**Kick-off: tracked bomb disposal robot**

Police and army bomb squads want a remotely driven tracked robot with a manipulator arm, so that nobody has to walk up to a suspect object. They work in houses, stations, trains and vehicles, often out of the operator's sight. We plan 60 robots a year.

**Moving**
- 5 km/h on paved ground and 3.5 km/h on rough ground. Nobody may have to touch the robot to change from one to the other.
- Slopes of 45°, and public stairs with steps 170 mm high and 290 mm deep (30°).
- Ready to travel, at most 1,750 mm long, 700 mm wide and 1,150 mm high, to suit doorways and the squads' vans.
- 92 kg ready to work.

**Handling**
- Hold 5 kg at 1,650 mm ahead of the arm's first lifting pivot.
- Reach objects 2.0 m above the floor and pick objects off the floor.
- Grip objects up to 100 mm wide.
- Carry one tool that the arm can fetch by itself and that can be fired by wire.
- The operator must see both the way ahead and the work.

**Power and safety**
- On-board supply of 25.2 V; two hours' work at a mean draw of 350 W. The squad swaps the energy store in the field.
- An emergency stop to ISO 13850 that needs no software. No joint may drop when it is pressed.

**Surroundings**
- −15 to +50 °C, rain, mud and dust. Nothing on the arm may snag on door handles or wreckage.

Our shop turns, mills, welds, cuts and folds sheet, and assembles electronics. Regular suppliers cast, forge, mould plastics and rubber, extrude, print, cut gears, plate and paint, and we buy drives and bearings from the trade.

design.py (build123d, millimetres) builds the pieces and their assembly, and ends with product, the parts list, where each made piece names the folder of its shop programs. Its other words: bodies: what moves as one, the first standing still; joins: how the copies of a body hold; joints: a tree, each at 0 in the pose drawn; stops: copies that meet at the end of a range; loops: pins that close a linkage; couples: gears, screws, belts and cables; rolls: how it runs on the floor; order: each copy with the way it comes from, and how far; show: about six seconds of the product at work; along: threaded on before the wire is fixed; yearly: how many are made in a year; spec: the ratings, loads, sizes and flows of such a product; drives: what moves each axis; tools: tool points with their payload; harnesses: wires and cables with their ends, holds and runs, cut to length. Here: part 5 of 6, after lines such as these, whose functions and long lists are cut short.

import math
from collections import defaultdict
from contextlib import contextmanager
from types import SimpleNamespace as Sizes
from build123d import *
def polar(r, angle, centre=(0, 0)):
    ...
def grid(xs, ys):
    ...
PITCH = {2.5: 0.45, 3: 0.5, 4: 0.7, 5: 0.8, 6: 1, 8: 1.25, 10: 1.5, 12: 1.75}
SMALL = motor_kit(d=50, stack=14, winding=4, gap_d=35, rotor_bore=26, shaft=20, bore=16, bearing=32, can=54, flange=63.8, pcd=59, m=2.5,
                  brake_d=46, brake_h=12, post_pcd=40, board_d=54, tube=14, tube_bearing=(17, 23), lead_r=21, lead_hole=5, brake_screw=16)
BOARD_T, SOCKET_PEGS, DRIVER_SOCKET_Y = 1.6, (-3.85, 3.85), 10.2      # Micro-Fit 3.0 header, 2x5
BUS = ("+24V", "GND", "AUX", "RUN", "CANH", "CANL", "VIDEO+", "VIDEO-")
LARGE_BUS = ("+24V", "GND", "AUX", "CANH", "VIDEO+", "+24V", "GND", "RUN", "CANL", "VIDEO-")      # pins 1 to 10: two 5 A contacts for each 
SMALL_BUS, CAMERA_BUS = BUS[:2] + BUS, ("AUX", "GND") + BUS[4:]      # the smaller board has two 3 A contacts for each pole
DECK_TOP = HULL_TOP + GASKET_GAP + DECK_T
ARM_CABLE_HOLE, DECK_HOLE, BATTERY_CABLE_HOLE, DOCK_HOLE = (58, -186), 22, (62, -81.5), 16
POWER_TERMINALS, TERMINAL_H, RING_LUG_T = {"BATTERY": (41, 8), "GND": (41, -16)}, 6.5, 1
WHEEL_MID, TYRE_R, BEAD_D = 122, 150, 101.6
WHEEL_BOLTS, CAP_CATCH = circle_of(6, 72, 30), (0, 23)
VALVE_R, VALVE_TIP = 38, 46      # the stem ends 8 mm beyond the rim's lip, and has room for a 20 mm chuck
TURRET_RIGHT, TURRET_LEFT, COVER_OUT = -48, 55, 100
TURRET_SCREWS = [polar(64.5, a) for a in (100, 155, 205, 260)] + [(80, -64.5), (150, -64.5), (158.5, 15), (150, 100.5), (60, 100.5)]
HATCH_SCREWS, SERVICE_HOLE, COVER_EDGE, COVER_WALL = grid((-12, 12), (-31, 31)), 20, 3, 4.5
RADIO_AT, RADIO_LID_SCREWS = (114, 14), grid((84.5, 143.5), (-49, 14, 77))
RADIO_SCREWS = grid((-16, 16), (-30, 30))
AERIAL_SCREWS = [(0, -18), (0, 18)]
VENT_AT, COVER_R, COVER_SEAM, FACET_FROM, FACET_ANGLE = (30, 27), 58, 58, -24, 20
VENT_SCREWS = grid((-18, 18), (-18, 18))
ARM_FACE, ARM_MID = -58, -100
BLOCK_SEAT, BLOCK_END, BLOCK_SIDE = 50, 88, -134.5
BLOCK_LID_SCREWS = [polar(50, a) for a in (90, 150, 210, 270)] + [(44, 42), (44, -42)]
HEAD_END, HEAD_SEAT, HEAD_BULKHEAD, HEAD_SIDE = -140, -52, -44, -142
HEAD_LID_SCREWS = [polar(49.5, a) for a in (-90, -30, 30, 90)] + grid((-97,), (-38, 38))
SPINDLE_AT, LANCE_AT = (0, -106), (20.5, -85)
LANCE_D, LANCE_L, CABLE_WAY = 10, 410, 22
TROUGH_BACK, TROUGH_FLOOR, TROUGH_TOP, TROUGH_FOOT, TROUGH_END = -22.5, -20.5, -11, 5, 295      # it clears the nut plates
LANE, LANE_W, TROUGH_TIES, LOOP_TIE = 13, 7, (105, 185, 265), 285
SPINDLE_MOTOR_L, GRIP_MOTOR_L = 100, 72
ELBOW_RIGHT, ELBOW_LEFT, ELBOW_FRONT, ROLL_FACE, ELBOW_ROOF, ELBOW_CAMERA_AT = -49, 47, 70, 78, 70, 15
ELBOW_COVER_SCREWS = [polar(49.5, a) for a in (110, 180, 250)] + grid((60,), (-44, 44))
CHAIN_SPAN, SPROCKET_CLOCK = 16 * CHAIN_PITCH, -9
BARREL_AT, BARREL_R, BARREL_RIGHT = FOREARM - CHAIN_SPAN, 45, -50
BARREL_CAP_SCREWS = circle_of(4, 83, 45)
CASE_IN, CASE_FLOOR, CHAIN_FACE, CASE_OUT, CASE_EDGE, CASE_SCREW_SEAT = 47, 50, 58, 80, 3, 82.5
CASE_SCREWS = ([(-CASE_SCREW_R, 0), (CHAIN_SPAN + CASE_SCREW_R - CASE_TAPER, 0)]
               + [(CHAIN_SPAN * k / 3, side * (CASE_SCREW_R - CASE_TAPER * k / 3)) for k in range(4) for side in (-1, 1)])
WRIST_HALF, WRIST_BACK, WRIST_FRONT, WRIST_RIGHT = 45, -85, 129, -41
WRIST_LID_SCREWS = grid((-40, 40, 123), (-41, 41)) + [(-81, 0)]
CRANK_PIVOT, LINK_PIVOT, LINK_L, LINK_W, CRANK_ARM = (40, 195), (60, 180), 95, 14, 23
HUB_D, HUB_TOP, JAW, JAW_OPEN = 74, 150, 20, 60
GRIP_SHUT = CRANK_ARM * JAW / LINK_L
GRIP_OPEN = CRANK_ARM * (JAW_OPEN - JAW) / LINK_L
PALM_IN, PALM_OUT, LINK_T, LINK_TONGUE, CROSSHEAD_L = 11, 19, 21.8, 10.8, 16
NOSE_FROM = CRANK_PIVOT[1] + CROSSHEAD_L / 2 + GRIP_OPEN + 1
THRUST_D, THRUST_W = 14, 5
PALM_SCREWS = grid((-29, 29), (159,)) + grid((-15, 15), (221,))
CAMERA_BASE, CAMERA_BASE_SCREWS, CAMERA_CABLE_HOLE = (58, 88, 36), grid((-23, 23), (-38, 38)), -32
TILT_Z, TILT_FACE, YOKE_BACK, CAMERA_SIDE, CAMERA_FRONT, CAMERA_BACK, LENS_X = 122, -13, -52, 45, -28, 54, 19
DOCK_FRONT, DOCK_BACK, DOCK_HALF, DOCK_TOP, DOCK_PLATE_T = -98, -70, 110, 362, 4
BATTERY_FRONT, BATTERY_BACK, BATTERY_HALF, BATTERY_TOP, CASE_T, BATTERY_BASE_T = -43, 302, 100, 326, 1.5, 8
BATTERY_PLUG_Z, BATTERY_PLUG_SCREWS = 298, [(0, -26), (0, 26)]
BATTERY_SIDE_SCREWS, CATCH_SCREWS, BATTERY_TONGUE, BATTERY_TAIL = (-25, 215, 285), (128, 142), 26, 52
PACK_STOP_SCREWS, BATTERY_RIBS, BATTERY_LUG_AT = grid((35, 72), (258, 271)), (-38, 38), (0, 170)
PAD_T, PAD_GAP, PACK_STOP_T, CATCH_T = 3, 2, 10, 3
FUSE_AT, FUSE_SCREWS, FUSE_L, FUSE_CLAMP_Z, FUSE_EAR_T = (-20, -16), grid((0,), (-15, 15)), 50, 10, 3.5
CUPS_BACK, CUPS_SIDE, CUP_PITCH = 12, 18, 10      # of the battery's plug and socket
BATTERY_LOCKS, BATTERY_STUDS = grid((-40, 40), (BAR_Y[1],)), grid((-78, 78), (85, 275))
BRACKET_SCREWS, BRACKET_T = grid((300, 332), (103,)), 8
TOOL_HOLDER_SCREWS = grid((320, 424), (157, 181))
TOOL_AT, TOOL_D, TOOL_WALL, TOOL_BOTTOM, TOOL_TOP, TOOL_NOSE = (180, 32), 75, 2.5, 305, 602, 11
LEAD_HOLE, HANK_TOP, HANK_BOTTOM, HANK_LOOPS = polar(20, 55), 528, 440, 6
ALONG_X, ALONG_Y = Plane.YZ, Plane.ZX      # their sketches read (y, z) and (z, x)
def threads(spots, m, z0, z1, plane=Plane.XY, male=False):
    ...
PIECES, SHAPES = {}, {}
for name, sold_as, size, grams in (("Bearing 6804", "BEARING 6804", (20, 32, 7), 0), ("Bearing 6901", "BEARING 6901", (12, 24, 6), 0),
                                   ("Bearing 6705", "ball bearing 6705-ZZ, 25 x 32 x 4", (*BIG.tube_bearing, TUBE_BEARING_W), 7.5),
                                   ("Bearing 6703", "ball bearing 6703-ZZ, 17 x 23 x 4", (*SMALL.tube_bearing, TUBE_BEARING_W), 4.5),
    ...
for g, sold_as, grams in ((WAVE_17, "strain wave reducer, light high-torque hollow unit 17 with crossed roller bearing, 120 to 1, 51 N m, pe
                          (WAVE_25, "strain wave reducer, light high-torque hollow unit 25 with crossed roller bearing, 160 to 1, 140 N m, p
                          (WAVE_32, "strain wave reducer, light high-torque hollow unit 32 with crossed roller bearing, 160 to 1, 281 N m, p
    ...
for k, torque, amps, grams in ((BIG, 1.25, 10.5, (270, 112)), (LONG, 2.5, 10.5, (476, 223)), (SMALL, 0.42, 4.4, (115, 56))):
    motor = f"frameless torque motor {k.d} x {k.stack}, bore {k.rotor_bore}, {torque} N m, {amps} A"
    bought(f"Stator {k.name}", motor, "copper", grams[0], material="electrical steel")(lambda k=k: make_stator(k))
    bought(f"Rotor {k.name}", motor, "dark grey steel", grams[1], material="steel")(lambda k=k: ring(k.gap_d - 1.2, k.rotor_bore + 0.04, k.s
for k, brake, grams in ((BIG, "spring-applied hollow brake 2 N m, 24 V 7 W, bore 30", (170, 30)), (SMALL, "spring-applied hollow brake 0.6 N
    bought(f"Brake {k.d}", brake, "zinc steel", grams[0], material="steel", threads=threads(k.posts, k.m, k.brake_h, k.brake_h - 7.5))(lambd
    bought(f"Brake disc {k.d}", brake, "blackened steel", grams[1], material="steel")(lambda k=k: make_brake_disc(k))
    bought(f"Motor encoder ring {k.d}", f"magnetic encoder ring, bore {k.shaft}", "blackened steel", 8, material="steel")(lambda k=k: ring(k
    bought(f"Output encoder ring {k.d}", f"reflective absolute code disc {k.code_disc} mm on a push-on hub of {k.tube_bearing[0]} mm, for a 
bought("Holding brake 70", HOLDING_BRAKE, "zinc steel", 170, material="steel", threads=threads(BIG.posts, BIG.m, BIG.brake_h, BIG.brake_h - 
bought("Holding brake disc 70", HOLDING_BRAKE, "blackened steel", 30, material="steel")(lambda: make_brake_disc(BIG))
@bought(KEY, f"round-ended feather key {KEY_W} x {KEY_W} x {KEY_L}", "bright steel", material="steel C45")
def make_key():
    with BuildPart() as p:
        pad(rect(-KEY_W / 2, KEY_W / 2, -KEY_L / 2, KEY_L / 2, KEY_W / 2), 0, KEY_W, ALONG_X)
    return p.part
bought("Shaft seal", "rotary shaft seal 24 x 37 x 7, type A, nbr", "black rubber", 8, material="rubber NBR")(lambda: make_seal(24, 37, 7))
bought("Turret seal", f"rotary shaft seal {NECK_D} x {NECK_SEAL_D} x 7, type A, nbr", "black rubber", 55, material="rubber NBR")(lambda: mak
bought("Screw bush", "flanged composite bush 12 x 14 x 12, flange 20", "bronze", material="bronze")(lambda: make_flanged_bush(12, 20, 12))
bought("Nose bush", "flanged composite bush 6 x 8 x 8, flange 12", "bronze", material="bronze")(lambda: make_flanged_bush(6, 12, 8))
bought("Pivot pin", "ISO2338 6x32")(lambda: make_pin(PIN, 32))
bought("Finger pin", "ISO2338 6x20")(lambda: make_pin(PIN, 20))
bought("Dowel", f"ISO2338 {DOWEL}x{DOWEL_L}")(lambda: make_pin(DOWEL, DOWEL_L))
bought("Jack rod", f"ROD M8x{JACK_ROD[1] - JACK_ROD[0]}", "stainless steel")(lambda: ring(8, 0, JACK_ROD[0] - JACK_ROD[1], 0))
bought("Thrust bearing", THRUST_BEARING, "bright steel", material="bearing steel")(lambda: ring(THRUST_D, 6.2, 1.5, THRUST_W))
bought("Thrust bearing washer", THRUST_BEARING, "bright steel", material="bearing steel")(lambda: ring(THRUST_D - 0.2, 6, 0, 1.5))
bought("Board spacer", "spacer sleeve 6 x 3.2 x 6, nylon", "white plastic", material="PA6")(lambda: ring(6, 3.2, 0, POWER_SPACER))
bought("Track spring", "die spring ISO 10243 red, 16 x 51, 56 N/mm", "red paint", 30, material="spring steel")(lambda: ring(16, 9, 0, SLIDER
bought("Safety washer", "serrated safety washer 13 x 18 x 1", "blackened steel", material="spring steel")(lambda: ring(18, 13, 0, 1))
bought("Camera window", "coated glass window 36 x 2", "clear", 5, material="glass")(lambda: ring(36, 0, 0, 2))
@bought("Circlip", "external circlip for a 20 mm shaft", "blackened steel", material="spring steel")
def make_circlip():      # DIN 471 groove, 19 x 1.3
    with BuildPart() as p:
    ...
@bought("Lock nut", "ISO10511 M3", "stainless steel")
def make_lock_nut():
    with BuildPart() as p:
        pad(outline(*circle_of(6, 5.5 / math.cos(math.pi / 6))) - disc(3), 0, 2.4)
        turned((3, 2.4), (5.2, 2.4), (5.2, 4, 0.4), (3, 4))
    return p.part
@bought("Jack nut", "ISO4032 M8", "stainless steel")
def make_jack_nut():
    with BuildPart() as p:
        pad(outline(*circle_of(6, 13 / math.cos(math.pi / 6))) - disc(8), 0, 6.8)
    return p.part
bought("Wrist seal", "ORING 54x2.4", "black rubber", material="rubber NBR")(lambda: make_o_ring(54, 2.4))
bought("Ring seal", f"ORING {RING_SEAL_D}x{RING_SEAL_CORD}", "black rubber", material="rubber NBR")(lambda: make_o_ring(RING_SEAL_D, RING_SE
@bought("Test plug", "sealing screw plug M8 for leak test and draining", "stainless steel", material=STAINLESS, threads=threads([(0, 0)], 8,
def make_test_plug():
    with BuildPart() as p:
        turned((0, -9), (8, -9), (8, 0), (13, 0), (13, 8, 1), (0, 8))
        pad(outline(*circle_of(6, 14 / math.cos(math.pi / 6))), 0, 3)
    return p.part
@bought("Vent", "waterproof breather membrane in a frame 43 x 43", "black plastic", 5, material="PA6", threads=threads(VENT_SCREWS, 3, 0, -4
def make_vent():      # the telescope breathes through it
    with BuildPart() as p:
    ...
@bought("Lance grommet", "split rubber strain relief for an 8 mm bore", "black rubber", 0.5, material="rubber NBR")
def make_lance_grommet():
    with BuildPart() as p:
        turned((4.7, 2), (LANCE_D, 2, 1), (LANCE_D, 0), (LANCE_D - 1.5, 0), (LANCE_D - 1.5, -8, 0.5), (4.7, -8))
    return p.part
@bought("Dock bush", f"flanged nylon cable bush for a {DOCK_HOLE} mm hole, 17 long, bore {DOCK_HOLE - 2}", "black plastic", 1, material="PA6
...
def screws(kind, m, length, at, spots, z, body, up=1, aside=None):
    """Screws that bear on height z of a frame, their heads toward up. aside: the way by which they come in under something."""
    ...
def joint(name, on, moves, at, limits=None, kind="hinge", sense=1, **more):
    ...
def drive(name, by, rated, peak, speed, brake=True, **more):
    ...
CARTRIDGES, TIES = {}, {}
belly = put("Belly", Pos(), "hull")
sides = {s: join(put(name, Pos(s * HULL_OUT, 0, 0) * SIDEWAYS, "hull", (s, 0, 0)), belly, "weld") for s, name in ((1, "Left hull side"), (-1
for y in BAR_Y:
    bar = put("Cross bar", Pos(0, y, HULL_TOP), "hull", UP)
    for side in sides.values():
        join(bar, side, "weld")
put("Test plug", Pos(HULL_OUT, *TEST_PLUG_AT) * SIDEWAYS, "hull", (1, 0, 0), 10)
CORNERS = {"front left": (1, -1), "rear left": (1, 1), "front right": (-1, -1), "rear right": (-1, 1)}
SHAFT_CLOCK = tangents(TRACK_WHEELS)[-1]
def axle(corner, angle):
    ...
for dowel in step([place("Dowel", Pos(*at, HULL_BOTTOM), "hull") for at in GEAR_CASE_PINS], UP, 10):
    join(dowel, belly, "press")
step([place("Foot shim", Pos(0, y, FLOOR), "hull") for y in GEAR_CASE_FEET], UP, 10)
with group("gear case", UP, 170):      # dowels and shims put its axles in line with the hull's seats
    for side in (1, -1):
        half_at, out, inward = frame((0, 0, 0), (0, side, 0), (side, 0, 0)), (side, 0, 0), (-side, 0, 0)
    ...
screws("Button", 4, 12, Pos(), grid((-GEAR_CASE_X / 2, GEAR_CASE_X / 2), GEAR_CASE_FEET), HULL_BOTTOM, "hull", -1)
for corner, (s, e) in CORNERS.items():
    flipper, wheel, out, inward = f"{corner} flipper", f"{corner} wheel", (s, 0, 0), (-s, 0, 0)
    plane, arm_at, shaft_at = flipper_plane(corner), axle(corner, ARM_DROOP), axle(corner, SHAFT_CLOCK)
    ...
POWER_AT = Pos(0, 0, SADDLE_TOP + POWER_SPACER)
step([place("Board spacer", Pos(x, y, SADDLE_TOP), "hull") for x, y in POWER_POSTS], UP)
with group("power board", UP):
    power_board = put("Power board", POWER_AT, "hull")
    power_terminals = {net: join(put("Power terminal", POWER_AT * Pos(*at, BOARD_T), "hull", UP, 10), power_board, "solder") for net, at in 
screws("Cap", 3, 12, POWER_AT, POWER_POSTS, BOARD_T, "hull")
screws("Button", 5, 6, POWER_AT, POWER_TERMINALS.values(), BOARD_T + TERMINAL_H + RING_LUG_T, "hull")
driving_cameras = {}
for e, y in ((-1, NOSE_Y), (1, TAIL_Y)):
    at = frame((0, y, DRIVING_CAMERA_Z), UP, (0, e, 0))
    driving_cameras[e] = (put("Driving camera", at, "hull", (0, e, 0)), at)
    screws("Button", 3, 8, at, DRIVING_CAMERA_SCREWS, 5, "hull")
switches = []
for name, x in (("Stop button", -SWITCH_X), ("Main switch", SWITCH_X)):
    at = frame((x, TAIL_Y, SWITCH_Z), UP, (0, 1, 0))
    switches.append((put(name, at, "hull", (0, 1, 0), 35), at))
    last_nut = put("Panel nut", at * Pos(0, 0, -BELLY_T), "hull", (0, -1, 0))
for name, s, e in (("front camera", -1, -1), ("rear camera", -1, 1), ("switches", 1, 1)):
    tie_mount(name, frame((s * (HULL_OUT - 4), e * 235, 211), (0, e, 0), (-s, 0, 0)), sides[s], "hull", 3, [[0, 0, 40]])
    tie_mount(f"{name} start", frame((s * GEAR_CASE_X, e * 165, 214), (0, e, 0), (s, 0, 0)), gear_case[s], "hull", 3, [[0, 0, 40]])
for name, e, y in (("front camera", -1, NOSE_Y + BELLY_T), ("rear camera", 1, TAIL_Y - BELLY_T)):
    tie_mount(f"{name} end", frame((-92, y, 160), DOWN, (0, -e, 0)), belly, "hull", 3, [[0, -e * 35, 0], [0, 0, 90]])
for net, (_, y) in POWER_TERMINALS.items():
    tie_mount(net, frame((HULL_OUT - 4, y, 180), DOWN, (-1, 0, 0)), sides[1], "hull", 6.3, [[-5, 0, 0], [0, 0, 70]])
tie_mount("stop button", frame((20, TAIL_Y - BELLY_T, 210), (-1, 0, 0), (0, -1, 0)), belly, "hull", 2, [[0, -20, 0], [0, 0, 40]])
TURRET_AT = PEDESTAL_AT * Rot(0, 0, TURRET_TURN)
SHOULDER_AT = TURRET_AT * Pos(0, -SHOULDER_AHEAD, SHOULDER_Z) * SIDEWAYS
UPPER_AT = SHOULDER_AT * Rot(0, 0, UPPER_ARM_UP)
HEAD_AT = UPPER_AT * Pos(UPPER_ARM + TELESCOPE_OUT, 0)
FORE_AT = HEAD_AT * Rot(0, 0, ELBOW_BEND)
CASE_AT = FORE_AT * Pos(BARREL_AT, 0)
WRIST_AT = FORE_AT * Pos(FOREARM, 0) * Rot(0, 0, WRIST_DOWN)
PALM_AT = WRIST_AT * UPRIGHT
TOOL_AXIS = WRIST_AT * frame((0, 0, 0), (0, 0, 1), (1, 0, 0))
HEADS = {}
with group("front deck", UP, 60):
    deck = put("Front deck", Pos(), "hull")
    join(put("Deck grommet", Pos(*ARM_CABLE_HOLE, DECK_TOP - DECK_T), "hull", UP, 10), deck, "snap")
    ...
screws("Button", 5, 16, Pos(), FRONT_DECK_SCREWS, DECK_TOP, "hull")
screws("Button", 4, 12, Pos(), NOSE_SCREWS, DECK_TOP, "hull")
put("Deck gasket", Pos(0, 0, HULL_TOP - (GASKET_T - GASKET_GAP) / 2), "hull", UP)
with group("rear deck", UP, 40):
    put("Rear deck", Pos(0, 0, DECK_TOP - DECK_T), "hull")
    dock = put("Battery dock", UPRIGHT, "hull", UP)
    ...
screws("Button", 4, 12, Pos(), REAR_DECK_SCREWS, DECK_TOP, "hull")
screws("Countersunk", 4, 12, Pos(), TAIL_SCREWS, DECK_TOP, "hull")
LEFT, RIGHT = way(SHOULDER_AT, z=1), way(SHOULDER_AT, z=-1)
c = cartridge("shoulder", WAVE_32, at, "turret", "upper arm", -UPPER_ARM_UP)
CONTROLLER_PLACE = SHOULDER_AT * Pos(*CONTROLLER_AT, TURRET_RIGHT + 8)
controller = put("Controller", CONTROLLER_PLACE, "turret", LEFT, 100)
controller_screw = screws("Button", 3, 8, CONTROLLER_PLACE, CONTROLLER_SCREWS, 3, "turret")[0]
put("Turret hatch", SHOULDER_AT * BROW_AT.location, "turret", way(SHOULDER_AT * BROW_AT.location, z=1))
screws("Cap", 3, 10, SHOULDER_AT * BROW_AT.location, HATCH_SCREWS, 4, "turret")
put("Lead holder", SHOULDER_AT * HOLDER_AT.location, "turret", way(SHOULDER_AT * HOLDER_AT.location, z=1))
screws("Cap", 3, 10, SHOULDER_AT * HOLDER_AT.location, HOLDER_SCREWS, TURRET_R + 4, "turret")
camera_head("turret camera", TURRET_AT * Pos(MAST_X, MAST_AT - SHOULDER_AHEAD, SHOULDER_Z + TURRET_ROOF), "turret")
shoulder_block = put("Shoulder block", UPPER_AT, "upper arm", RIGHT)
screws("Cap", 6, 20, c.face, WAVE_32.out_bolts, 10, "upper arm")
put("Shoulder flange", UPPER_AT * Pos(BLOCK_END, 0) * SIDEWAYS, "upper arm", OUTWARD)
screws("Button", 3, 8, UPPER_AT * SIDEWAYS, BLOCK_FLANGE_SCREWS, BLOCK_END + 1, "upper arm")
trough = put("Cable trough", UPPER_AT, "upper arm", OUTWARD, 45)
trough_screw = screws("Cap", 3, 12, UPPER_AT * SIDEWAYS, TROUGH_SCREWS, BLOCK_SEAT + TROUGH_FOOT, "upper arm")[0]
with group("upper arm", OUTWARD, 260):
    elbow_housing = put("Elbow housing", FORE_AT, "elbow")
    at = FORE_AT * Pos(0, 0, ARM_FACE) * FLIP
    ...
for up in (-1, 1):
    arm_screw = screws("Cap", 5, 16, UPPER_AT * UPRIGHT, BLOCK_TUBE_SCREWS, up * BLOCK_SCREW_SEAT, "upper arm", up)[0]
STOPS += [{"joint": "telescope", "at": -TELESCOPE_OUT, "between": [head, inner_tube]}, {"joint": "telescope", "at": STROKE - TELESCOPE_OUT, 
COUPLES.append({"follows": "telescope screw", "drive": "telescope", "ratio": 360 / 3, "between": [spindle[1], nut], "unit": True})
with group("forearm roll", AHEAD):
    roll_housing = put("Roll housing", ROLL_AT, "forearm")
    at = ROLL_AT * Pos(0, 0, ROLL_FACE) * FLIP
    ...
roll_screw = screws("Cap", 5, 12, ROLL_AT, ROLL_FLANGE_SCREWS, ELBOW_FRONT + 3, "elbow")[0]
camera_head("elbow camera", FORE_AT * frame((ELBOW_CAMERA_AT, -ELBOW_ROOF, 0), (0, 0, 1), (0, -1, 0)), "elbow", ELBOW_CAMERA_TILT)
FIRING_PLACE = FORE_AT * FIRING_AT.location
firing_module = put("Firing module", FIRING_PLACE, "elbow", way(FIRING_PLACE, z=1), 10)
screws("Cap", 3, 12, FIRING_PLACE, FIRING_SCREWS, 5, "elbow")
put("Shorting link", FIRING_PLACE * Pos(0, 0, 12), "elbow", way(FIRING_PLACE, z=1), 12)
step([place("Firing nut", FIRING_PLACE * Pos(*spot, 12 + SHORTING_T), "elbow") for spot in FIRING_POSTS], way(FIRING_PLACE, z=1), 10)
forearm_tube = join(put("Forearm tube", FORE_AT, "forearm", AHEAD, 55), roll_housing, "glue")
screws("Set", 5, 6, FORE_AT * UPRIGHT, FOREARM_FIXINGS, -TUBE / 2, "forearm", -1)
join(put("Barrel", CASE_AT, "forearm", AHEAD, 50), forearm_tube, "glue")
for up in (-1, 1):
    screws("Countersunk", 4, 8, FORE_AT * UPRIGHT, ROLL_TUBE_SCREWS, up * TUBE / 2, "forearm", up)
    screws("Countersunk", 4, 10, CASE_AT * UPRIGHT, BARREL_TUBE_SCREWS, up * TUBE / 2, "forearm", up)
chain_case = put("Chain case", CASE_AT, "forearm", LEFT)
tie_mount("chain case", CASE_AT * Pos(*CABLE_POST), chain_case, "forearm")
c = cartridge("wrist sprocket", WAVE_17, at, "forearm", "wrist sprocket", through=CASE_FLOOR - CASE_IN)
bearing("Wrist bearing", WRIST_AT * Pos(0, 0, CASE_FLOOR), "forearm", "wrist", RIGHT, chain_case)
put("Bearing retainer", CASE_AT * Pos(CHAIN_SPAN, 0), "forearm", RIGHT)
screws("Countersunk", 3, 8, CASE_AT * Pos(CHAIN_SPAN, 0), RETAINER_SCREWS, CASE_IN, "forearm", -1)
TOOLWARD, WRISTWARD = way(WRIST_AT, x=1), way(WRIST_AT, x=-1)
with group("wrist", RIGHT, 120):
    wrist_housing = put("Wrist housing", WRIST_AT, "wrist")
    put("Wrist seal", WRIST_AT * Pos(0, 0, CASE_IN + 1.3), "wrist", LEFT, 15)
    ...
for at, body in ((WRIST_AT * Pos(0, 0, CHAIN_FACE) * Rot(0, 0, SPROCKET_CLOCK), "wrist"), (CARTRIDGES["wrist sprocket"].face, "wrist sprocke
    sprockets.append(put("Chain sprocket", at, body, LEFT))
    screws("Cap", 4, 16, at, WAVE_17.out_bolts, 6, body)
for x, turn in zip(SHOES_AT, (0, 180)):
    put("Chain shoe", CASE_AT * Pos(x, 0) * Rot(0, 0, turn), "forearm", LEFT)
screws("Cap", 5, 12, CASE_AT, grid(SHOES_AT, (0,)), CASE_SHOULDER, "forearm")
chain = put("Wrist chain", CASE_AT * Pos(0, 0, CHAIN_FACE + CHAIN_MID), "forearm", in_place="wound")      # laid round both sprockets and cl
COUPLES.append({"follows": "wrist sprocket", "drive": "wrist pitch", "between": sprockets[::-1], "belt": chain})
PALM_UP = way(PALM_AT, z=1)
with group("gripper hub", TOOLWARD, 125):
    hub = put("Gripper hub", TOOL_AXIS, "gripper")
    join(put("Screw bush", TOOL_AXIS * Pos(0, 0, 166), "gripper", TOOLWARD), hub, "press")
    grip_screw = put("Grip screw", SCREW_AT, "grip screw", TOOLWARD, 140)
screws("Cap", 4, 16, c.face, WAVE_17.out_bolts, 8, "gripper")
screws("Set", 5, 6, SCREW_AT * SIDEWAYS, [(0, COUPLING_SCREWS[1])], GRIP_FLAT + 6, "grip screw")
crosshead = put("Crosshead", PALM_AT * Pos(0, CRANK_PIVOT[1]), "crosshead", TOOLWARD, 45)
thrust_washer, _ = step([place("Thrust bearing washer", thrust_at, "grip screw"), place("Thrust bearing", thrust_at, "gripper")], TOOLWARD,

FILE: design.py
with group("gripper nose", TOOLWARD):
    nose = put("Gripper nose", PALM_AT, "gripper")
    join(put("Nose bush", TOOL_AXIS * Pos(0, 0, NOSE_FROM + THRUST_W) * FLIP, "gripper", WRISTWARD), nose, "press")
palm = put("Palm plate", PALM_AT * Rot(0, 180, 0), "gripper", way(PALM_AT, z=-1))
screws("Countersunk", 4, 16, PALM_AT, PALM_SCREWS, -PALM_OUT, "gripper", -1)
for hand, at in (("left", PALM_AT), ("right", PALM_AT * Rot(0, 180, 0))):
    crank, link, finger = f"{hand} crank", f"{hand} link", f"{hand} finger"
    crank_at, link_at = at * Pos(*CRANK_PIVOT), at * Pos(*LINK_PIVOT)
    lever = put("Finger crank", crank_at, crank, way(at, x=1), 60)
    join(put("Finger pin", crank_at * Pos(-CRANK_ARM, 0, -10), crank, PALM_UP), lever, "press")
    put("Finger link", link_at, link, PALM_UP)
    with group(finger, TOOLWARD, 50):
        jaw = put("Finger", at, finger)
        for name in ("Jaw pad", "Tip pad"):
            join(put(name, at * Pos(JAW, 0) * SIDEWAYS, finger, way(at, x=-1)), jaw, "glue")
    for pivot, body in ((crank_at, crank), (link_at, link)):
        put("Pivot pin", pivot * Pos(0, 0, -16), "gripper", PALM_UP, 35)
        join(put("Finger pin", pivot * Pos(0, LINK_L, -10), finger, PALM_UP), jaw, "press")
        joint(body, "gripper", body, pivot)
    joint(finger, crank, finger, crank_at * Pos(0, LINK_L))
    LOOPS += [{"between": [link, finger], "at": point(link_at, y=LINK_L), "axis": PALM_UP},
              {"between": ["crosshead", crank], "type": "slot", "at": point(crank_at, -CRANK_ARM), "axis": PALM_UP, "along": way(at, x=1)}]
put("Palm plate", PALM_AT, "gripper", PALM_UP)
gripper_screw = screws("Countersunk", 4, 16, PALM_AT, PALM_SCREWS, PALM_OUT, "gripper")[0]
GRIP_TURN = 360 / PITCH[10]
joint("grip", "gripper", "grip screw", TOOL_AXIS * Pos(0, 0, 160), (-GRIP_OPEN * GRIP_TURN, GRIP_SHUT * GRIP_TURN))
joint("crosshead", "gripper", "crosshead", TOOL_AXIS * Pos(0, 0, CRANK_PIVOT[1]), (-GRIP_SHUT, GRIP_OPEN), "slide")
STOPS += [{"joint": "crosshead", "at": -GRIP_SHUT, "between": [crosshead, grip_screw]}, {"joint": "crosshead", "at": GRIP_OPEN, "between": [crosshead, thrust_washer]}]
COUPLES.append({"follows": "crosshead", "drive": "grip", "ratio": -1 / GRIP_TURN, "between": [crosshead, grip_screw]})
drive("grip", grip_motor, 2, 3, 600, False, **{"with": "gripper roll"})

# ---------------------------------------------------------------- covers
put("Wrist lid", WRIST_AT, "wrist", RIGHT)
screws("Button", 3, 8, WRIST_AT, WRIST_LID_SCREWS, WRIST_RIGHT - 3, "wrist", -1)
put("Chain cover", CASE_AT, "forearm", LEFT)
screws("Button", 3, 10, CASE_AT, CASE_SCREWS, CASE_SCREW_SEAT, "forearm")
put("Barrel cap", CASE_AT, "forearm", RIGHT)
screws("Countersunk", 3, 8, CASE_AT, BARREL_CAP_SCREWS, BARREL_RIGHT - 3, "forearm", -1)
put("Elbow cover", FORE_AT, "elbow", LEFT)
screws("Countersunk", 3, 10, FORE_AT, ELBOW_COVER_SCREWS, ELBOW_LEFT + 5.5, "elbow")
put("Head lid", HEAD_AT, "telescope", RIGHT)
screws("Countersunk", 3, 8, HEAD_AT, HEAD_LID_SCREWS, HEAD_SIDE - 3, "telescope", -1)
put("Shoulder lid", UPPER_AT, "upper arm", RIGHT)
screws("Countersunk", 3, 8, UPPER_AT, BLOCK_LID_SCREWS, BLOCK_SIDE - 3, "upper arm", -1)
with group("turret cover", LEFT):
    put("Turret cover", SHOULDER_AT, "turret")
    vent_at = SHOULDER_AT * Pos(*VENT_AT, COVER_OUT - COVER_WALL)
    put("Vent", vent_at, "turret", RIGHT, 45)
    screws("Button", 3, 8, vent_at, VENT_SCREWS, COVER_WALL, "turret")
screws("Button", 3, 10, SHOULDER_AT, TURRET_SCREWS, TURRET_LEFT + 4, "turret")
aerials = []
for at in (SHOULDER_AT * SIDE_AERIAL_AT, SHOULDER_AT * REAR_AERIAL_AT):
    aerials.append((put("Aerial", at, "turret", way(at, z=1), 10), at))
    aerial_screw = screws("Cap", 4, 20, at, AERIAL_SCREWS, 15.5, "turret")[0]
RADIO_PLACE = SHOULDER_AT * Pos(*RADIO_AT, COVER_OUT)
with group("radio", LEFT):
    put("Radio lid", SHOULDER_AT * Pos(0, 0, COVER_OUT), "turret")
    radio = put("Radio", RADIO_PLACE, "turret", RIGHT)
    screws("Countersunk", 3, 10, RADIO_PLACE, RADIO_SCREWS, 4, "turret")
screws("Countersunk", 3, 8, SHOULDER_AT, RADIO_LID_SCREWS, COVER_OUT + 4, "turret")

# ---------------------------------------------------------------- tool holder, battery and wheels
with group("tool holder", (0, 1, 0)):
    put("Tool bracket", Pos(0, DOCK_BACK + DOCK_PLATE_T) * UPRIGHT, "hull")
    holder = put("Tool holder", Pos(), "hull", (0, 1, 0))
    screws("Cap", 5, 12, UPRIGHT, TOOL_HOLDER_SCREWS, DOCK_BACK + DOCK_PLATE_T + BRACKET_T + 6, "hull")
screws("Cap", 6, 20, UPRIGHT, BRACKET_SCREWS, DOCK_BACK + DOCK_PLATE_T + BRACKET_T, "hull")
with group("tool", UP, 255):
    canister = put("Tool canister", Pos(*TOOL_AT), "hull")
    join(join(put("Tool nose", Pos(*TOOL_AT, TOOL_BOTTOM), "hull", DOWN), canister, "glue"), holder, "rests")
    join(put("Tool cap", Pos(*TOOL_AT, TOOL_TOP), "hull", UP), canister, "glue")
    firing_gland = put("Firing gland", Pos(*TOOL_AT) * Pos(*LEAD_HOLE, TOOL_TOP), "hull", UP, 12)
    put("Tool grip", Pos(*TOOL_AT, TOOL_TOP), "hull", UP)
    screws("Cap", 8, 30, Pos(*TOOL_AT), [(0, 0)], TOOL_TOP + 20, "hull")
    lead_clip = join(put("Lead clip", Pos(*TOOL_AT, HANK_TOP), "hull", (1, 0, 0), 10), canister, "glue")
with group("battery", path=[[0, 30, 0], [0, 0, 120]]):
    put("Battery base", Pos(0, 0, DECK_TOP), "hull")
    pack = put("Battery pack", Pos(), "hull", UP)
    FUSE_PLACE = Pos(*FUSE_AT, DECK_TOP + BATTERY_BASE_T)
    main_fuse = put("Main fuse", FUSE_PLACE, "hull", UP)
    fuse_screw = screws("Button", 3, 8, FUSE_PLACE, FUSE_SCREWS, FUSE_EAR_T, "hull")[0]
    PLUG_AT = frame((0, BATTERY_FRONT, BATTERY_PLUG_Z), UP, (0, -1, 0))
    with group("battery case", UP, 90):
        case = put("Battery case", Pos(), "hull")
        for name, spots in (("Stacking stud", BATTERY_STUDS), ("Battery rib", grid(BATTERY_RIBS, (0,))), ("Stacking lug", [BATTERY_LUG_AT])):
            for fitting in step([place(name, Pos(x, y, BATTERY_TOP), "hull") for x, y in spots], UP):
                join(fitting, case, "glue")
        for up in (-1, 1):
            put("Pack stop", Pos(up * (BATTERY_HALF - CASE_T - PACK_STOP_T / 2) - PACK_STOP_T / 2, 0) * SIDEWAYS, "hull", (-up, 0, 0))
            screws("Button", 3, 8, SIDEWAYS, PACK_STOP_SCREWS, up * BATTERY_HALF, "hull", up)
        battery_plug = put("Battery plug", PLUG_AT, "hull", (0, -1, 0))
        screws("Button", 3, 10, PLUG_AT, BATTERY_PLUG_SCREWS, 3, "hull")
        step([place("Lock nut", PLUG_AT * Pos(x, y, -CASE_T) * FLIP, "hull") for x, y in BATTERY_PLUG_SCREWS], (0, 1, 0), 10)
        join(put("Battery pad", Pos(0, 0, BATTERY_TOP - CASE_T - PAD_T), "hull", DOWN, 90), case, "glue")
    for up in (-1, 1):
        screws("Button", 3, 8, SIDEWAYS, grid(BATTERY_SIDE_SCREWS, (DECK_TOP + 4.5,)), up * BATTERY_HALF, "hull", up)
        put("Stacking catch", Pos(up * (BATTERY_HALF + CATCH_T / 2) - CATCH_T / 2, 0) * SIDEWAYS, "hull", (up, 0, 0))
        screws("Button", 3, 10, SIDEWAYS, grid(CATCH_SCREWS, (DECK_TOP + 4.5,)), up * (BATTERY_HALF + CATCH_T), "hull", up)
screws("Cap", 5, 20, Pos(), BATTERY_LOCKS, DECK_TOP + BATTERY_BASE_T, "hull")

for corner, (s, e) in CORNERS.items():
    wheel, out, at = f"{corner} wheel", (s, 0, 0), axle(corner, SHAFT_CLOCK)
    with group(wheel, out, 110):
        put("Wheel hub", at, wheel)
        put("Rim half", at * Pos(0, 0, WHEEL_MID) * FLIP, wheel, out, 70)
        tyre, valve = step([place("Tyre", Pos(*point(at, z=WHEEL_MID)) * SIDEWAYS, wheel), place("Tyre valve", at * Pos(0, 0, WHEEL_MID), wheel)], out, 90)
        join(valve, tyre, "glue")      # it comes vulcanised to the tube
        WHEELS.append([wheel, tyre])
        put("Rim half", at * Pos(0, 0, WHEEL_MID), wheel, out, 60)
        screws("Cap", 5, 16, at, WHEEL_BOLTS, WHEEL_MID + 4, wheel)
        put("Valve cap", at * Pos(VALVE_R, 0, WHEEL_MID + VALVE_TIP), wheel, out, 12)
    put("Safety washer", at * Pos(0, 0, 149), wheel, out)      # the cap locks against the shaft's shoulder
    put("Wheel cap", at * Pos(0, 0, 150), wheel, out)
    screws("Button", 3, 8, at * Pos(0, 0, 150), [CAP_CATCH], 6, wheel)

PIECES["Wheel shaft"]["threads"] = threads([(0, 0)], 12, 167, 153, male=True)
PIECES["Wheel cap"]["threads"] = threads([(0, 0)], 12, 0, 19.7)
PIECES["Grip screw"]["threads"] = threads([(0, 0)], 10, NOSE_FROM - 1, CRANK_PIVOT[1] - CROSSHEAD_L / 2 - GRIP_SHUT + 3, male=True)
PIECES["Crosshead"]["threads"] = threads([(0, 0)], 10, -CROSSHEAD_L / 2, CROSSHEAD_L / 2, ALONG_Y)

# ================================================================ wiring
# Battery, 25.2 V, 50.5 A: pack > 60 A main fuse > 80 A blind-mate plug > dock socket > M5 terminals J1 and J10 of the power board, all on AWG8.
# +24V, the drives:       30 A relays K1 (front corners, 19 A), K2 (rear corners, 19 A) and K3 (arm, 9.5 A); a 10 A fuse to each corner and to the arm,
#                         on two wires and two 5 A contacts a pole; a 5 A fuse on each of the three smaller drivers.
#                         Each driver measures and limits its current; the controller slows the axes of a branch to stay under its fuse.
# AUX, 25.2 V, 3 A:       5 A fuse and main switch; then 1 A to the hull's drivers, 1 A to the driving cameras and 3 A to turret and controller, whose outputs
#                         to arm, turret camera and radio have 1 A each. Every driver, gear motor, camera and camera actuator makes its own low voltage from it.
# RUN, 25.2 V, 0.35 A:    main switch > 1 A fuse > stop button. It charges each relay's rail through 47 ohm; a comparator closes the relays once all three are within 2 V.
#                         It feeds every driver's gate drive, both gear motors' safe torque off and the firing module, and holds a switch in series with every brake coil:
#                         the stop button cuts the supply, turns the bridges off and drops the brakes without any software. The cameras stay on.
#                         After a stop the rails bleed down; one that stays up has a welded relay, which its drivers report.
# Each of the 14 frameless motors has the driver board of its own cartridge: phases on J3, brake on J4; the board reads the rotor's magnet ring and, except in the travel drives, the output's code disc.
# One bus (+24V, AUX, RUN, CAN, and a video pair that the chosen camera drives) goes from socket to socket:
#   power board > travel drive > flipper, four times, without video;  power board > each driving camera;
#   power board > turret > controller > shoulder > telescope motor > elbow > forearm roll > wrist pitch > gripper roll > grip motor, wrist camera;
#   elbow > firing module > elbow camera;  controller > turret camera;  controller > radio > aerials.
# CAN runs at 500 kbit/s, with 120 ohm on the power board and in the grip motor. The controller takes three video signals at once: hull, turret and arm.
HARNESSES = []
BUS_COLOURS = ("red", "black", "orange", "brown", "yellow", "green", "white", "blue")
SERVO_BUS, NO_VIDEO = CAMERA_BUS[:4], BUS[:6]
FIRING_BUS = ("RUN", *SERVO_BUS[1:])      # the stop button cuts its supply
MOTOR_IN = BUS[:2] + NO_VIDEO
MOTOR_OUT = ("",) * len(MOTOR_IN) + MOTOR_IN      # the telescope's motor hands the bus on by its second row
TRUNK = {"BATTERY": ("AWG8 silicone red", 50.5), "GND": ("AWG8 silicone black", 50.5)}
CORNER_SOCKETS = {corner: (number, corner.upper().replace(" ", "_")) for number, corner in enumerate(CORNERS, 2)}


def harness(name, after, ends, runs, wires=(), holds=None, **more):
    HARNESSES.append({"name": name, "after": after, "ends": ends, "holds": holds or {}, "runs": runs, "wires": list(wires), **more})


def bus(start, end, power=None, aux=(26, 0.1), pins=(LARGE_BUS, LARGE_BUS), nets=BUS, names=None, thin=26):
    """Wires for the nets that both plugs have. power, aux: (gauge, amps); names: nets that are called otherwise behind a fuse. A pole with two pins at both ends has two wires."""
    wires = []
    for net, colour in zip(BUS, BUS_COLOURS):
        here, there = ([n for n, name in enumerate(row, 1) if name == net] for row in pins)
        if net in nets and here and there:
            gauge, amps = power if power and net in BUS[:2] else aux if net in BUS[:3] else (thin, 0.05)
            ways = (0, -1) if len(here) == len(there) == 2 else (0,) if power else (-1,)
            kind = f"AWG{gauge} PTFE {'twisted pair' if net in BUS[4:] else 'flex'} {colour}"
            wires += [[(names or {}).get(net, net), f"{start}.{here[k]}", f"{end}.{there[k]}", kind, amps / len(ways)] for k in ways]
    return wires


def socket(board, ref, **more):
    return {"board": board, "ref": ref, **more}


def driver(name, ref, **more):
    return socket(CARTRIDGES[name].board, ref, keyed="both sockets carry the same bus", **more)


def terminal(on, by, at, **more):
    return {"on": on, "by": by, "at": point(at), "out": way(at, z=1), "row": way(at, x=1), **more}


def led(at, *spots):
    return [point(at, *spot) for spot in spots]


def spot_on(at, where, along, **how):
    return {**how, "at": point(at, *where), "along": way(at, *along)}


for name, c in CARTRIDGES.items():
    k = c.kit
    gauge, amps, phase_lead, brake_lead = ("AWG20", 4.4, 31, 15) if k is SMALL else ("AWG16", 10.5, 34, 18)
    harness(f"{name} motor leads", c.board, {"winding": terminal(c.stator, "lead", c.at * Pos(0, k.lead_r, k.stack1 + k.winding), pitch=k.lead_hole * 0.3), "pads": socket(c.board, "J3", out=way(c.at, z=-1))},
            [["winding", phase_lead, "pads"]], [[net, f"winding.{n}", f"pads.{n}", f"{gauge} PTFE {colour}", amps] for n, (net, colour) in enumerate(zip("UVW", ("yellow", "green", "blue")), 1)])
    harness(f"{name} brake leads", c.board, {"coil": terminal(c.brake, "lead", c.at * Pos(0, 1.2 - k.brake_d / 2, k.wall1 + 5), pitch=1.2), "pads": socket(c.board, "J4", out=way(c.at, z=-1))},
            [["coil", brake_lead, "pads"]], [["+24V", "coil.1", "pads.1", "AWG26 PTFE red", 0.3], ["BRAKE", "coil.2", "pads.2", "AWG26 PTFE black", 0.3]])

# ---------------------------------------------------------------- hull
for corner, (s, e) in CORNERS.items():
    (number, net), (inner, outer) = CORNER_SOCKETS[corner], ("J1", "J2")[::s * e]
    harness(f"{corner} feed", last_nut, {"board": socket(power_board, f"J{number}", keyed="each reaches its own socket only"), "travel": driver(f"{corner} pinion", inner)},
            [{"via": ["board", 85, [s * 98, e * 84, 220], "travel"], "cover": "braid"}], bus("board", "travel", (18, 9.5), nets=NO_VIDEO, names={"+24V": f"{net}>+24V"}))
    harness(f"{corner} link", last_nut, {"travel": driver(f"{corner} pinion", outer), "flipper": driver(f"{corner} flipper", outer)},
            [{"via": ["travel", 150, [s * 98, e * 130, 218], [s * 44, e * 178, 218], "flipper"], "cover": "braid"}], bus("travel", "flipper", (18, 5), nets=NO_VIDEO))
for e, ref, name, to_wall in ((-1, "J7", "front camera", 135), (1, "J8", "rear camera", 110)):
    camera, at = driving_cameras[e]
    harness(name, last_nut, {"board": socket(power_board, ref), "camera": terminal(camera, "JST GH 6", at * DRIVING_CAMERA_SOCKET)},
            [["board", 70, [-23, e * 135, 220], "frame", 130, [-75, e * 200, 210], "side", to_wall, "wall", 135, *led(Pos(*point(at)), (-60, -e * 28, -29), (-14, -e * 46, -5)), "camera"]],
            bus("board", "camera", aux=(26, 0.2), pins=(CAMERA_BUS, CAMERA_BUS), names={"AUX": "CAMERAS>AUX"}), {"frame": TIES[f"{name} start"], "side": TIES[name], "wall": TIES[f"{name} end"]})
harness("switches", last_nut, {"board": socket(power_board, "J9"), **{name: terminal(copy, "solder", at * Pos(0, 0, -28) * FLIP, pitch=6) for name, (copy, at) in zip(("stop", "main"), switches)}},
        [["board", 65, [23, 137, 220], "frame", 130, [75, 200, 210], "tie", 90, [85, 268, 196], "main"], ["tie", 150, [95, 295, 212], "tail", 115, [-45, 275, 205], "stop"]],
        [[net, f"board.{n}", end, f"AWG22 PTFE {colour}", amps] for n, (net, end, colour, amps) in
         enumerate((("FUSED", "main.1", "red", 3), ("ON", "main.2", "orange", 3), ("LOOP", "stop.1", "brown", 0.35), ("COIL", "stop.2", "violet", 0.35)), 1)],
        {"frame": TIES["switches start"], "tie": TIES["switches"], "tail": TIES["stop button"]})


def cup(half, y, net, **more):
    """The solder cups of the battery's plug and socket open toward the robot's left; plus lies below."""
    return terminal(half, "solder", frame((CUPS_SIDE, y, BATTERY_PLUG_Z + (CUP_PITCH if net == "GND" else -CUP_PITCH) / 2), UP, (1, 0, 0)), **more)


def trunk(name, after, net, start, end, *run, **holds):
    harness(name, after, {"start": start, "end": end}, [["start", *run, "end"]], [[net, "start.1", "end.1", *TRUNK[net]]], holds)


DOCK_CUPS_Y, PLUG_CUPS_Y = DOCK_BACK + DOCK_PLATE_T - CUPS_BACK, BATTERY_FRONT + CUPS_BACK
for net, name, aside, spots in (("BATTERY", "plus", -3.3, [(92, 6, 135), (52, -16, 155), (52, -48, 194)]),      # the slack lets the rear deck be lifted
                                ("GND", "minus", 3.3, [(100, -22, 125), (72, -32, 150), (68, -52, 194)])):
    x, y = BATTERY_CABLE_HOLE
    lug = POWER_AT * frame((*POWER_TERMINALS[net], BOARD_T + TERMINAL_H), UP, (1, 0, 0))
    trunk(f"dock {name}", dock_screw, net, terminal(power_terminals[net], "ring M5", lug), cup(dock_socket, DOCK_CUPS_Y, net, after=socket_screw), 100, point(lug, -4, 0, 58), "wall",
          320, *led(Pos(), *spots, (x + aside, y, 228), (x + aside, y, 262), (x + aside - 9, y + 2, 289 + aside)), wall=TIES[net])
pack_leads = {net: terminal(pack, "lead", frame((x, 10, 303), UP, (0, -1, 0))) for net, x in (("BATTERY", -74), ("GND", 74))}
fuse_in, fuse_out = (terminal(main_fuse, "ferrule", FUSE_PLACE * frame((s * FUSE_L / 2, 0, FUSE_CLAMP_Z), UP, (s, 0, 0))) for s in (-1, 1))
trunk("pack plus", fuse_screw, "BATTERY", pack_leads["BATTERY"], fuse_in, 75, [-76, -15, 282])
trunk("fuse lead", fuse_screw, "BATTERY", fuse_out, cup(battery_plug, PLUG_CUPS_Y, "BATTERY"), 130, [45, -16, 256], [68, -22, 274], [45, -30, 292])
trunk("pack minus", fuse_screw, "GND", pack_leads["GND"], cup(battery_plug, PLUG_CUPS_Y, "GND"), 100, [78, -16, 305], [55, -32, 306])

# ---------------------------------------------------------------- turret
harness("arm feed", pedestal_screw, {"board": socket(power_board, "J6"), "turret": driver("turret", "J1")},
        [["board", 155, [40, -135, 222], [66, -168, 227], [*ARM_CABLE_HOLE, DECK_TOP - 1], "deck", 255, *led(TURRET_AT, (0, 0, 275), (0, 0, 385), (-8, 18, 412)), "tie", 90, *led(TURRET_AT, (-20, 85, 400), (-9, 65, 388)), "turret"]],
        bus("board", "turret", (18, 9.5), (22, 2.2), names={"+24V": "ARM>+24V", "AUX": "ARM_AUX>AUX"}), {"deck": TIES["pedestal"], "tie": TIES["turret"]})
ports = {name: terminal(controller, by, CONTROLLER_PLACE * at, keyed="by length") for name, (by, at) in CONTROLLER_SOCKETS.items()}
harness("controller feed", controller_screw, {"turret": driver("turret", "J2"), "controller": ports["in"]},
        [["turret", 105, *led(SHOULDER_AT, (115, -45, 18), (128, -12, 20)), "controller"]], bus("turret", "controller", (18, 9.5), (22, 2.2)))
harness("shoulder feed", controller_screw, {"controller": ports["out"], "shoulder": driver("shoulder", "J1")},
        [["controller", 124, point(SHOULDER_AT, 90, 9, 57), "shoulder"]], bus("controller", "shoulder", (18, 9.5), (26, 0.85)))
harness("radio link", aerial_screw, {"controller": ports["radio"], "radio": terminal(radio, "JST XH 6", RADIO_PLACE * RADIO_SOCKET)},
        [{"via": ["controller", 130, *led(SHOULDER_AT, (128, 66, 15), (105, 75, 35), (100, 50, 48)), "radio"], "cover": "twisted"}],
        [[net, f"controller.{n}", f"radio.{n}", f"AWG26 PTFE {colour}", 0.4 if n < 3 else 0.05] for n, (net, colour) in enumerate(zip(("AUX", "GND", "TX+", "TX-", "RX+", "RX-"), BUS_COLOURS[2:]), 1)])
for name, (aerial, at), port, length, spots in zip(("side", "rear"), aerials, RADIO_PORTS, (122, 90), ([(35, -24, 84), (48, -31, 64), (84, -22, 46)], [(142, -8, 68), (140, -18, 44)])):
    harness(f"{name} aerial lead", aerial_screw, {"aerial": terminal(aerial, "lead", at * FLIP), "radio": terminal(radio, "SMA", RADIO_PLACE * port)},
            [["aerial", length, *led(SHOULDER_AT, *spots), "radio"]], cables=[{"kind": "coax", "d": 1.4, "from": "aerial", "to": "radio", "amps": 0.2}])


def camera_branch(name, source, pins, by_way_of=()):
    """Ends, holds, runs and wires from the breakout under a camera's base to its two actuators and its zoom block."""
    h = HEADS[name]
    ends = {"pan": terminal(h.pan[0], "JST GH 4", h.pan_at * ACTUATOR_SOCKET, after=h.pan[0]), "tilt": terminal(h.tilt[0], "JST GH 4", h.tilt_at * ACTUATOR_SOCKET, fitted_in_place=True),
            "zoom": terminal(h.camera, "JST GH 6", h.eye * ZOOM_SOCKET, fitted_in_place=True)}
    holds = {"base": spot_on(h.at, (0, CAMERA_CABLE_HOLE, -3), UP, body=h.body), "yoke": TIES[name]}
    runs = [["base", 31, point(h.at, 0, -36, 12), "pan"], ["base", 115, *led(h.at, (0, -16, 5), (0, 0, 13), (0, 0, 45), (-12, 0, 54)), "yoke", 29, "tilt"],
            ["yoke", 145, *led(h.at, (-45, 0, 98), (-46, 0, 114), (-36, 0, TILT_Z), (-14, 0, TILT_Z)), *led(h.eye, (-4, 12, -8), (-6, 26, -6)), "zoom"]]
    chain, wires = [source, *by_way_of, *ends], bus(source, "zoom", pins=(pins, CAMERA_BUS), nets=BUS[6:])
    for a, b in zip(chain, chain[1:]):
        gauge = 30 if a == "pan" else 28
        wires += bus(a, b, aux=(gauge, 0.6), pins=[{source: pins, "firing": FIRING_BUS}.get(end, SERVO_BUS) for end in (a, b)], thin=gauge)
    return ends, holds, runs, wires


ends, holds, runs, wires = camera_branch("turret camera", "controller", CAMERA_BUS)
harness("turret camera", HEADS["turret camera"].wired, {"controller": ports["camera"], **ends}, [["controller", 77, point(SHOULDER_AT, 90, 72, 10), "base"], *runs], wires, holds)

# ---------------------------------------------------------------- arm
LANE_Y, OUT_LANE, LOOP_LANE = TROUGH_FLOOR + 2.7, ARM_MID - LANE, ARM_MID + LANE
ALONG_ARM = (1, 0, 0)
harness("upper arm", arm_screw, {"shoulder": driver("shoulder", "J2", fitted_in_place=True), "elbow": driver("elbow", "J1"), "motor": terminal(spindle[0], SPINDLE_PLUG, SPINDLE_PLACE * Pos(0, 0, -SPINDLE_MOTOR_L) * FLIP)},
        [["shoulder", 395, *led(SHOULDER_AT, (64, -16, 83), (22, -8, 93), (0, 0, 78), (0, 0, -70)), *led(UPPER_AT, (20, 0, -104), (46, -2, -106), (80, -14, OUT_LANE)), "trough foot"],
         {"via": ["trough foot", 80, "trough middle", 80, "trough neck", 82, *led(UPPER_AT, (TROUGH_END, LANE_Y, OUT_LANE), (TROUGH_END + LANE, LANE_Y, ARM_MID), (TROUGH_END, LANE_Y, LOOP_LANE)),
                  "trough end", 255, *led(UPPER_AT, (150, LANE_Y, LOOP_LANE), (124, 1, -86), (150, *LANCE_AT)), "lance tip"], "cover": "braid"},
         {"via": ["lance tip", LANCE_L - 5, "lance root"], "cover": "tape"},
         ["lance root", 60, "motor tie", 305, *led(HEAD_AT, (16, 20, -112), (18, 12, -86), (0, 0, -62), (0, 0, 50)), *led(FORE_AT, (14, 3, 69), (44, 9, 70), (57, 9, 60)), "elbow"],
         ["motor tie", 90, *led(HEAD_AT, (18, 18, -123), (34, 10, -115), (24, 1, -106)), "motor"]],
        bus("shoulder", "motor", (20, 9), (26, 0.85), (LARGE_BUS, MOTOR_IN)) + bus("motor", "elbow", (20, 8), (26, 0.8), (MOTOR_OUT, LARGE_BUS)) + bus("shoulder", "elbow", nets=BUS[6:]),
        {**{f"trough {name}": spot_on(UPPER_AT, (x, LANE_Y, OUT_LANE), ALONG_ARM, tie=trough, after=trough_screw) for name, x in zip(("foot", "middle", "neck"), TROUGH_TIES)},
         "trough end": spot_on(UPPER_AT, (LOOP_TIE, LANE_Y, LOOP_LANE), (-1, 0, 0), tie=trough, after=trough_screw),
         **{name: spot_on(HEAD_AT, (HEAD_BULKHEAD - x, *LANCE_AT), ALONG_ARM, by=grommet, after=grommet) for name, x, grommet in zip(("lance root", "lance tip"), (3, LANCE_L - 3), grommets)},
         "motor tie": spot_on(HEAD_AT, (-8, *polar(18.6, -45, SPINDLE_AT)), ALONG_ARM, tie=spindle[0], after=spindle[0])})
ends, holds, runs, wires = camera_branch("elbow camera", "elbow", LARGE_BUS, ["firing"])
wires += bus("elbow", "pan", aux=(28, 0.6), pins=(LARGE_BUS, SERVO_BUS), nets=("AUX",))      # the camera's supply passes the firing module by
wires += bus("elbow", "roll", (22, 4.8), (26, 0.2), (LARGE_BUS, SMALL_BUS), names={"+24V": "+24V>FEED"})
harness("elbow", HEADS["elbow camera"].wired, {"elbow": driver("elbow", "J2"), "roll": driver("forearm roll", "J1", fitted_in_place=True), **ends,
                                               "firing": terminal(firing_module, "JST GH 4", FIRING_PLACE * FIRING_SOCKET)},
        [["elbow", 25, "tie", 260, *led(FORE_AT, (56, -3, 12), (74, 0, 0), (172, 0, 0), (205, -8, -3), (218, 6, 3), (200, 14, 6.5)), "roll"], ["tie", 85, *led(FORE_AT, (52, -18, 10), (47, -42, 0)), "base"], *runs,
         ["base", 100, *led(FORE_AT, (40, -74, 8), (28, -64, 10), (0, -58, 14), (-18, -54, 2)), "firing"]],
        wires, {"tie": TIES["elbow"], **holds})
harness("forearm", CARTRIDGES["wrist sprocket"].last, {"roll": driver("forearm roll", "J2", after=roll_screw), "pitch": driver("wrist sprocket", "J1")},
        [{"via": ["roll", 330, *led(FORE_AT, (300, 20, 0)), *led(CASE_AT, (-72, 0, 0), (-42, 2, -4), (-32, 5, -22), (-28, 6, -44)), "pitch"], "cover": "ties"}],
        bus("roll", "pitch", (24, 4.6), (26, 0.2), (SMALL_BUS, SMALL_BUS), names={"+24V": "+24V>FEED"}))
harness("wrist", chain, {"pitch": driver("wrist sprocket", "J2", fitted_in_place=True), "roll": driver("gripper roll", "J2")},
        [{"via": ["pitch", 203, *led(CASE_AT, (-6, -3, -47), (0, 0, -38), (0, 0, 10), (0, 0, 66), (10, 0, 76)), "post"], "dressed": True},
         ["post", 170, *led(CASE_AT, (CHAIN_SPAN - 14, 0, 76)), *led(WRIST_AT, (0, 0, 60), (0, 2, 40), (-2, 22, 26)), "tie", 80,
          *led(WRIST_AT, (10, 28, -22), (26, 10, -17)), "roll"]], bus("pitch", "roll", (24, 4.4), pins=(SMALL_BUS, SMALL_BUS)), {"post": TIES["chain case"], "tie": TIES["wrist"]})
harness("hand", chain, {"roll": driver("gripper roll", "J1"), "motor": terminal(grip_motor[0], GRIP_PLUG, GRIP_MOTOR_PLACE * Pos(0, 0, -GRIP_MOTOR_L) * FLIP), "camera": terminal(wrist_camera, "JST GH 6", WRIST_AT * WRIST_CAMERA_SOCKET, after=wrist_camera)},
        [["roll", 22, "fork", 130, *led(WRIST_AT, (0, -30, -4), (-55, -24, -8), (-73, -8, -3)), "motor"], ["fork", 100, *led(WRIST_AT, (45, -35, 0), (62, -44, 0), (76, -64, 0)), "camera"]],
        bus("roll", "motor", (22, 1.2), pins=(SMALL_BUS, NO_VIDEO), names={"+24V": "FEED>+24V"}) + bus("roll", "camera", pins=(SMALL_BUS, CAMERA_BUS)),
        {"fork": spot_on(WRIST_AT, (27, -20, -13), (0, -1, 0), body="wrist")})

# The tool's orange firing lead is 1.6 m long: one turn round the canister, and a hank in a clip. Before a run its end takes the place of the shorting link
# on the firing module's posts. The loops pull out of the clip as the arm fetches the tool, which is never more than 1.03 m from the posts.
TOOL_PLACE, LEAD_R = Pos(*TOOL_AT), TOOL_D / 2 + 2.5
turn = [(*polar(LEAD_R, 35), 556), *[(*polar(LEAD_R, -a), HANK_TOP + (330 - a) / 15) for a in range(-15, 331, 15)]]
hank = []
for k in range(HANK_LOOPS):
    r, half = LEAD_R + 0.7 + 2.8 * k, 13 + 2 * (k % 3)
    hank += [(r + 1, -13, HANK_TOP - 12), (r + 7, -half, HANK_BOTTOM + half), (r + 8, 0, HANK_BOTTOM), (r + 9, half, HANK_BOTTOM + half), (r + 3, 13, HANK_TOP - 12), (r + 2.8, 0, HANK_TOP)]
harness("firing lead", lead_clip, {"tool": terminal(firing_gland, "lead", TOOL_PLACE * Pos(*LEAD_HOLE, TOOL_TOP + 8), pitch=1.5),
                                   "free": {"by": "open", "body": "hull", "at": point(TOOL_PLACE, r + 4, -16, HANK_TOP - 30), "out": list(UP)}},
        [{"via": ["tool", 80, *led(TOOL_PLACE, (*polar(34, 55), TOOL_TOP + 22), (*polar(48, 55), TOOL_TOP)), "tape"], "cover": "twisted"},
         {"via": ["tape", 299, *led(TOOL_PLACE, *turn), "clip", 1215, *led(TOOL_PLACE, *hank), "free"], "cover": "twisted", "dressed": True}],
        [[net, f"tool.{n}", f"free.{n}", "AWG24 orange", 0.1] for n, net in enumerate(("FIRE+", "FIRE-"), 1)],
        {"tape": spot_on(TOOL_PLACE, (*polar(LEAD_R - 1, 55), 572), DOWN, by="tape", on=canister), "clip": spot_on(TOOL_PLACE, (LEAD_R + 0.7, 0, HANK_TOP), (0, -1, 0), by=lead_clip)})


def from_the_base(joints):
    reached, ordered = ["hull"], []
    for body in reached:
        ordered += (found := [j for j in joints if j["on"] == body])
        reached += [j["moves"] for j in found]
    return ordered


def copies(name):
    shape = SHAPES[name]()
    return [at * shape for at in PLACES[name]]


def flippers(front, rear):
    return {f"{corner} flipper": front if e < 0 else rear for corner, (s, e) in CORNERS.items()}


if __name__ == "__main__":
    assembly = Compound(children=[
        *copies("Belly"),  # Belly
        *copies("Left hull side"),  # Left hull side
        *copies("Right hull side"),  # Right hull side
        *copies("Cross bar"),  # Cross bar
        *copies("Test plug"),  # Test plug
        *copies("Dowel"),  # Dowel
        *copies("Foot shim"),  # Foot shim
        *copies("Gear case half"),  # Gear case half
        *copies("Planetary housing"),  # Planetary housing
        *copies("Planetary output"),  # Planetary output
        *copies("Planetary input"),  # Planetary input
        *copies("Rotor shaft 70x18"),  # Rotor shaft 70x18
        *copies("Rotor 70x18"),  # Rotor 70x18
        *copies("Motor housing 70x18"),  # Motor housing 70x18
        *copies("Bearing 6806 outer"),  # Bearing 6806 outer
        *copies("Bearing 6806 inner"),  # Bearing 6806 inner
        *copies("Stator 70x18"),  # Stator 70x18
        *copies("Cap screw M3x10"),  # Cap screw M3x10
        *copies("Brake 70"),  # Brake 70
        *copies("Brake disc 70"),  # Brake disc 70
        *copies("Cap screw M3x20"),  # Cap screw M3x20
        *copies("Motor encoder ring 70"),  # Motor encoder ring 70
        *copies("Board carrier 70"),  # Board carrier 70
        *copies("Driver board 70"),  # Driver board 70
        *copies("Cap screw M3x12"),  # Cap screw M3x12
        *copies("Cap screw M4x12"),  # Cap screw M4x12
        *copies("Pinion"),  # Pinion
        *copies("Cap screw M4x16"),  # Cap screw M4x16
        *copies("Axle gear"),  # Axle gear
        *copies("Cap screw M4x20"),  # Cap screw M4x20
        *copies("Button screw M4x12"),  # Button screw M4x12
        *copies("Reducer 25 housing"),  # Reducer 25 housing
        *copies("Reducer 25 output"),  # Reducer 25 output
        *copies("Reducer 25 input"),  # Reducer 25 input
        *copies("Cable tube 70x18"),  # Cable tube 70x18
        *copies("Output encoder ring 70"),  # Output encoder ring 70
        *copies("Bearing 6705 outer"),  # Bearing 6705 outer
        *copies("Bearing 6705 inner"),  # Bearing 6705 inner
        *copies("Tube bridge 70"),  # Tube bridge 70
        *copies("Flipper arm"),  # Flipper arm
        *copies("Bearing 6904 outer"),  # Bearing 6904 outer
        *copies("Bearing 6904 inner"),  # Bearing 6904 inner
        *copies("Wheel shaft"),  # Wheel shaft
        *copies("Circlip"),  # Circlip
        *copies("Bearing sleeve"),  # Bearing sleeve
        *copies("Shaft seal"),  # Shaft seal
        *copies("Key 6x36"),  # Key 6x36
        *copies("Cap screw M5x20"),  # Cap screw M5x20
        *copies("Track sprocket"),  # Track sprocket
        *copies("Flipper frame"),  # Flipper frame
        *copies("Slider"),  # Slider
        *copies("Track spring"),  # Track spring
        *copies("Jack rod"),  # Jack rod
        *copies("Jack nut"),  # Jack nut
        *copies("Frame knob"),  # Frame knob
        *copies("Cap screw M6x30"),  # Cap screw M6x30
        *copies("Lower rail"),  # Lower rail
        *copies("Upper rail"),  # Upper rail
        *copies("Bearing 6901 outer"),  # Bearing 6901 outer
        *copies("Bearing 6901 inner"),  # Bearing 6901 inner
        *copies("Idler axle"),  # Idler axle
        *copies("Idler disc"),  # Idler disc
        *copies("Idler tyre"),  # Idler tyre
        *copies("Button screw M6x16"),  # Button screw M6x16
        *copies("Track"),  # Track
        *copies("Track cord"),  # Track cord
        *copies("Track facing"),  # Track facing
        *copies("Slider clamp"),  # Slider clamp
        *copies("Board spacer"),  # Board spacer
        *copies("Power board"),  # Power board
        *copies("Power terminal"),  # Power terminal
        *copies("Button screw M5x6"),  # Button screw M5x6
        *copies("Driving camera"),  # Driving camera
        *copies("Button screw M3x8"),  # Button screw M3x8
        *copies("Stop button"),  # Stop button
        *copies("Panel nut"),  # Panel nut
        *copies("Main switch"),  # Main switch
        *copies("Tie mount"),  # Tie mount
        *copies("Front deck"),  # Front deck
        *copies("Deck grommet"),  # Deck grommet
        *copies("Pedestal"),  # Pedestal
        *copies("Set screw M5x6"),  # Set screw M5x6
        *copies("Turret shim"),  # Turret shim
        *copies("Ring seal"),  # Ring seal
        *copies("Turret housing"),  # Turret housing
        *copies("Turret neck"),  # Turret neck
        *copies("Cap screw M5x50"),  # Cap screw M5x50
        *copies("Turret ring"),  # Turret ring
        *copies("Turret seal"),  # Turret seal
        *copies("Slewing bearing outer"),  # Slewing bearing outer
        *copies("Slewing bearing inner"),  # Slewing bearing inner
        *copies("Slewing clamp"),  # Slewing clamp
        *copies("Countersunk screw M4x12"),  # Countersunk screw M4x12
        *copies("Cap screw M5x16"),  # Cap screw M5x16
        *copies("Button screw M5x16"),  # Button screw M5x16
        *copies("Deck gasket"),  # Deck gasket
        *copies("Rear deck"),  # Rear deck
        *copies("Battery dock"),  # Battery dock
        *copies("Dock bush"),  # Dock bush
        *copies("Dock plate"),  # Dock plate
        *copies("Dock socket"),  # Dock socket
        *copies("Dock boss"),  # Dock boss
        *copies("Reducer 32 housing"),  # Reducer 32 housing
        *copies("Reducer 32 output"),  # Reducer 32 output
        *copies("Reducer 32 input"),  # Reducer 32 input
        *copies("Cable tube 70x36"),  # Cable tube 70x36
        *copies("Rotor shaft 70x36"),  # Rotor shaft 70x36
        *copies("Rotor 70x36"),  # Rotor 70x36
        *copies("Motor housing 70x36"),  # Motor housing 70x36
        *copies("Stator 70x36"),  # Stator 70x36
        *copies("Holding brake 70"),  # Holding brake 70
        *copies("Holding brake disc 70"),  # Holding brake disc 70
        *copies("Controller"),  # Controller
        *copies("Turret hatch"),  # Turret hatch
        *copies("Lead holder"),  # Lead holder
        *copies("Camera base"),  # Camera base
        *copies("Camera actuator"),  # Camera actuator
        *copies("Camera actuator output"),  # Camera actuator output
        *copies("Countersunk screw M3x10"),  # Countersunk screw M3x10
        *copies("Cap screw M3x30"),  # Cap screw M3x30
        *copies("Camera yoke"),  # Camera yoke
        *copies("Camera housing"),  # Camera housing
        *copies("Camera lid"),  # Camera lid
        *copies("Zoom camera"),  # Zoom camera
        *copies("Countersunk screw M3x8"),  # Countersunk screw M3x8
        *copies("Camera window"),  # Camera window
        *copies("Camera bezel"),  # Camera bezel
        *copies("Lens ring"),  # Lens ring
        *copies("Button screw M2.5x6"),  # Button screw M2.5x6
        *copies("Yoke lid"),  # Yoke lid
        *copies("Tapping screw 2.9x9.5"),  # Tapping screw 2.9x9.5
        *copies("Shoulder block"),  # Shoulder block
        *copies("Cap screw M6x20"),  # Cap screw M6x20
        *copies("Shoulder flange"),  # Shoulder flange
        *copies("Cable trough"),  # Cable trough
        *copies("Elbow housing"),  # Elbow housing
        *copies("Elbow head"),  # Elbow head
        *copies("Cable lance"),  # Cable lance
        *copies("Lance grommet"),  # Lance grommet
        *copies("Outer tube"),  # Outer tube
        *copies("Button screw M4x8"),  # Button screw M4x8
        *copies("Telescope motor"),  # Telescope motor
        *copies("Telescope screw"),  # Telescope screw
        *copies("Inner tube"),  # Inner tube
        *copies("Nut carrier"),  # Nut carrier
        *copies("Telescope nut"),  # Telescope nut
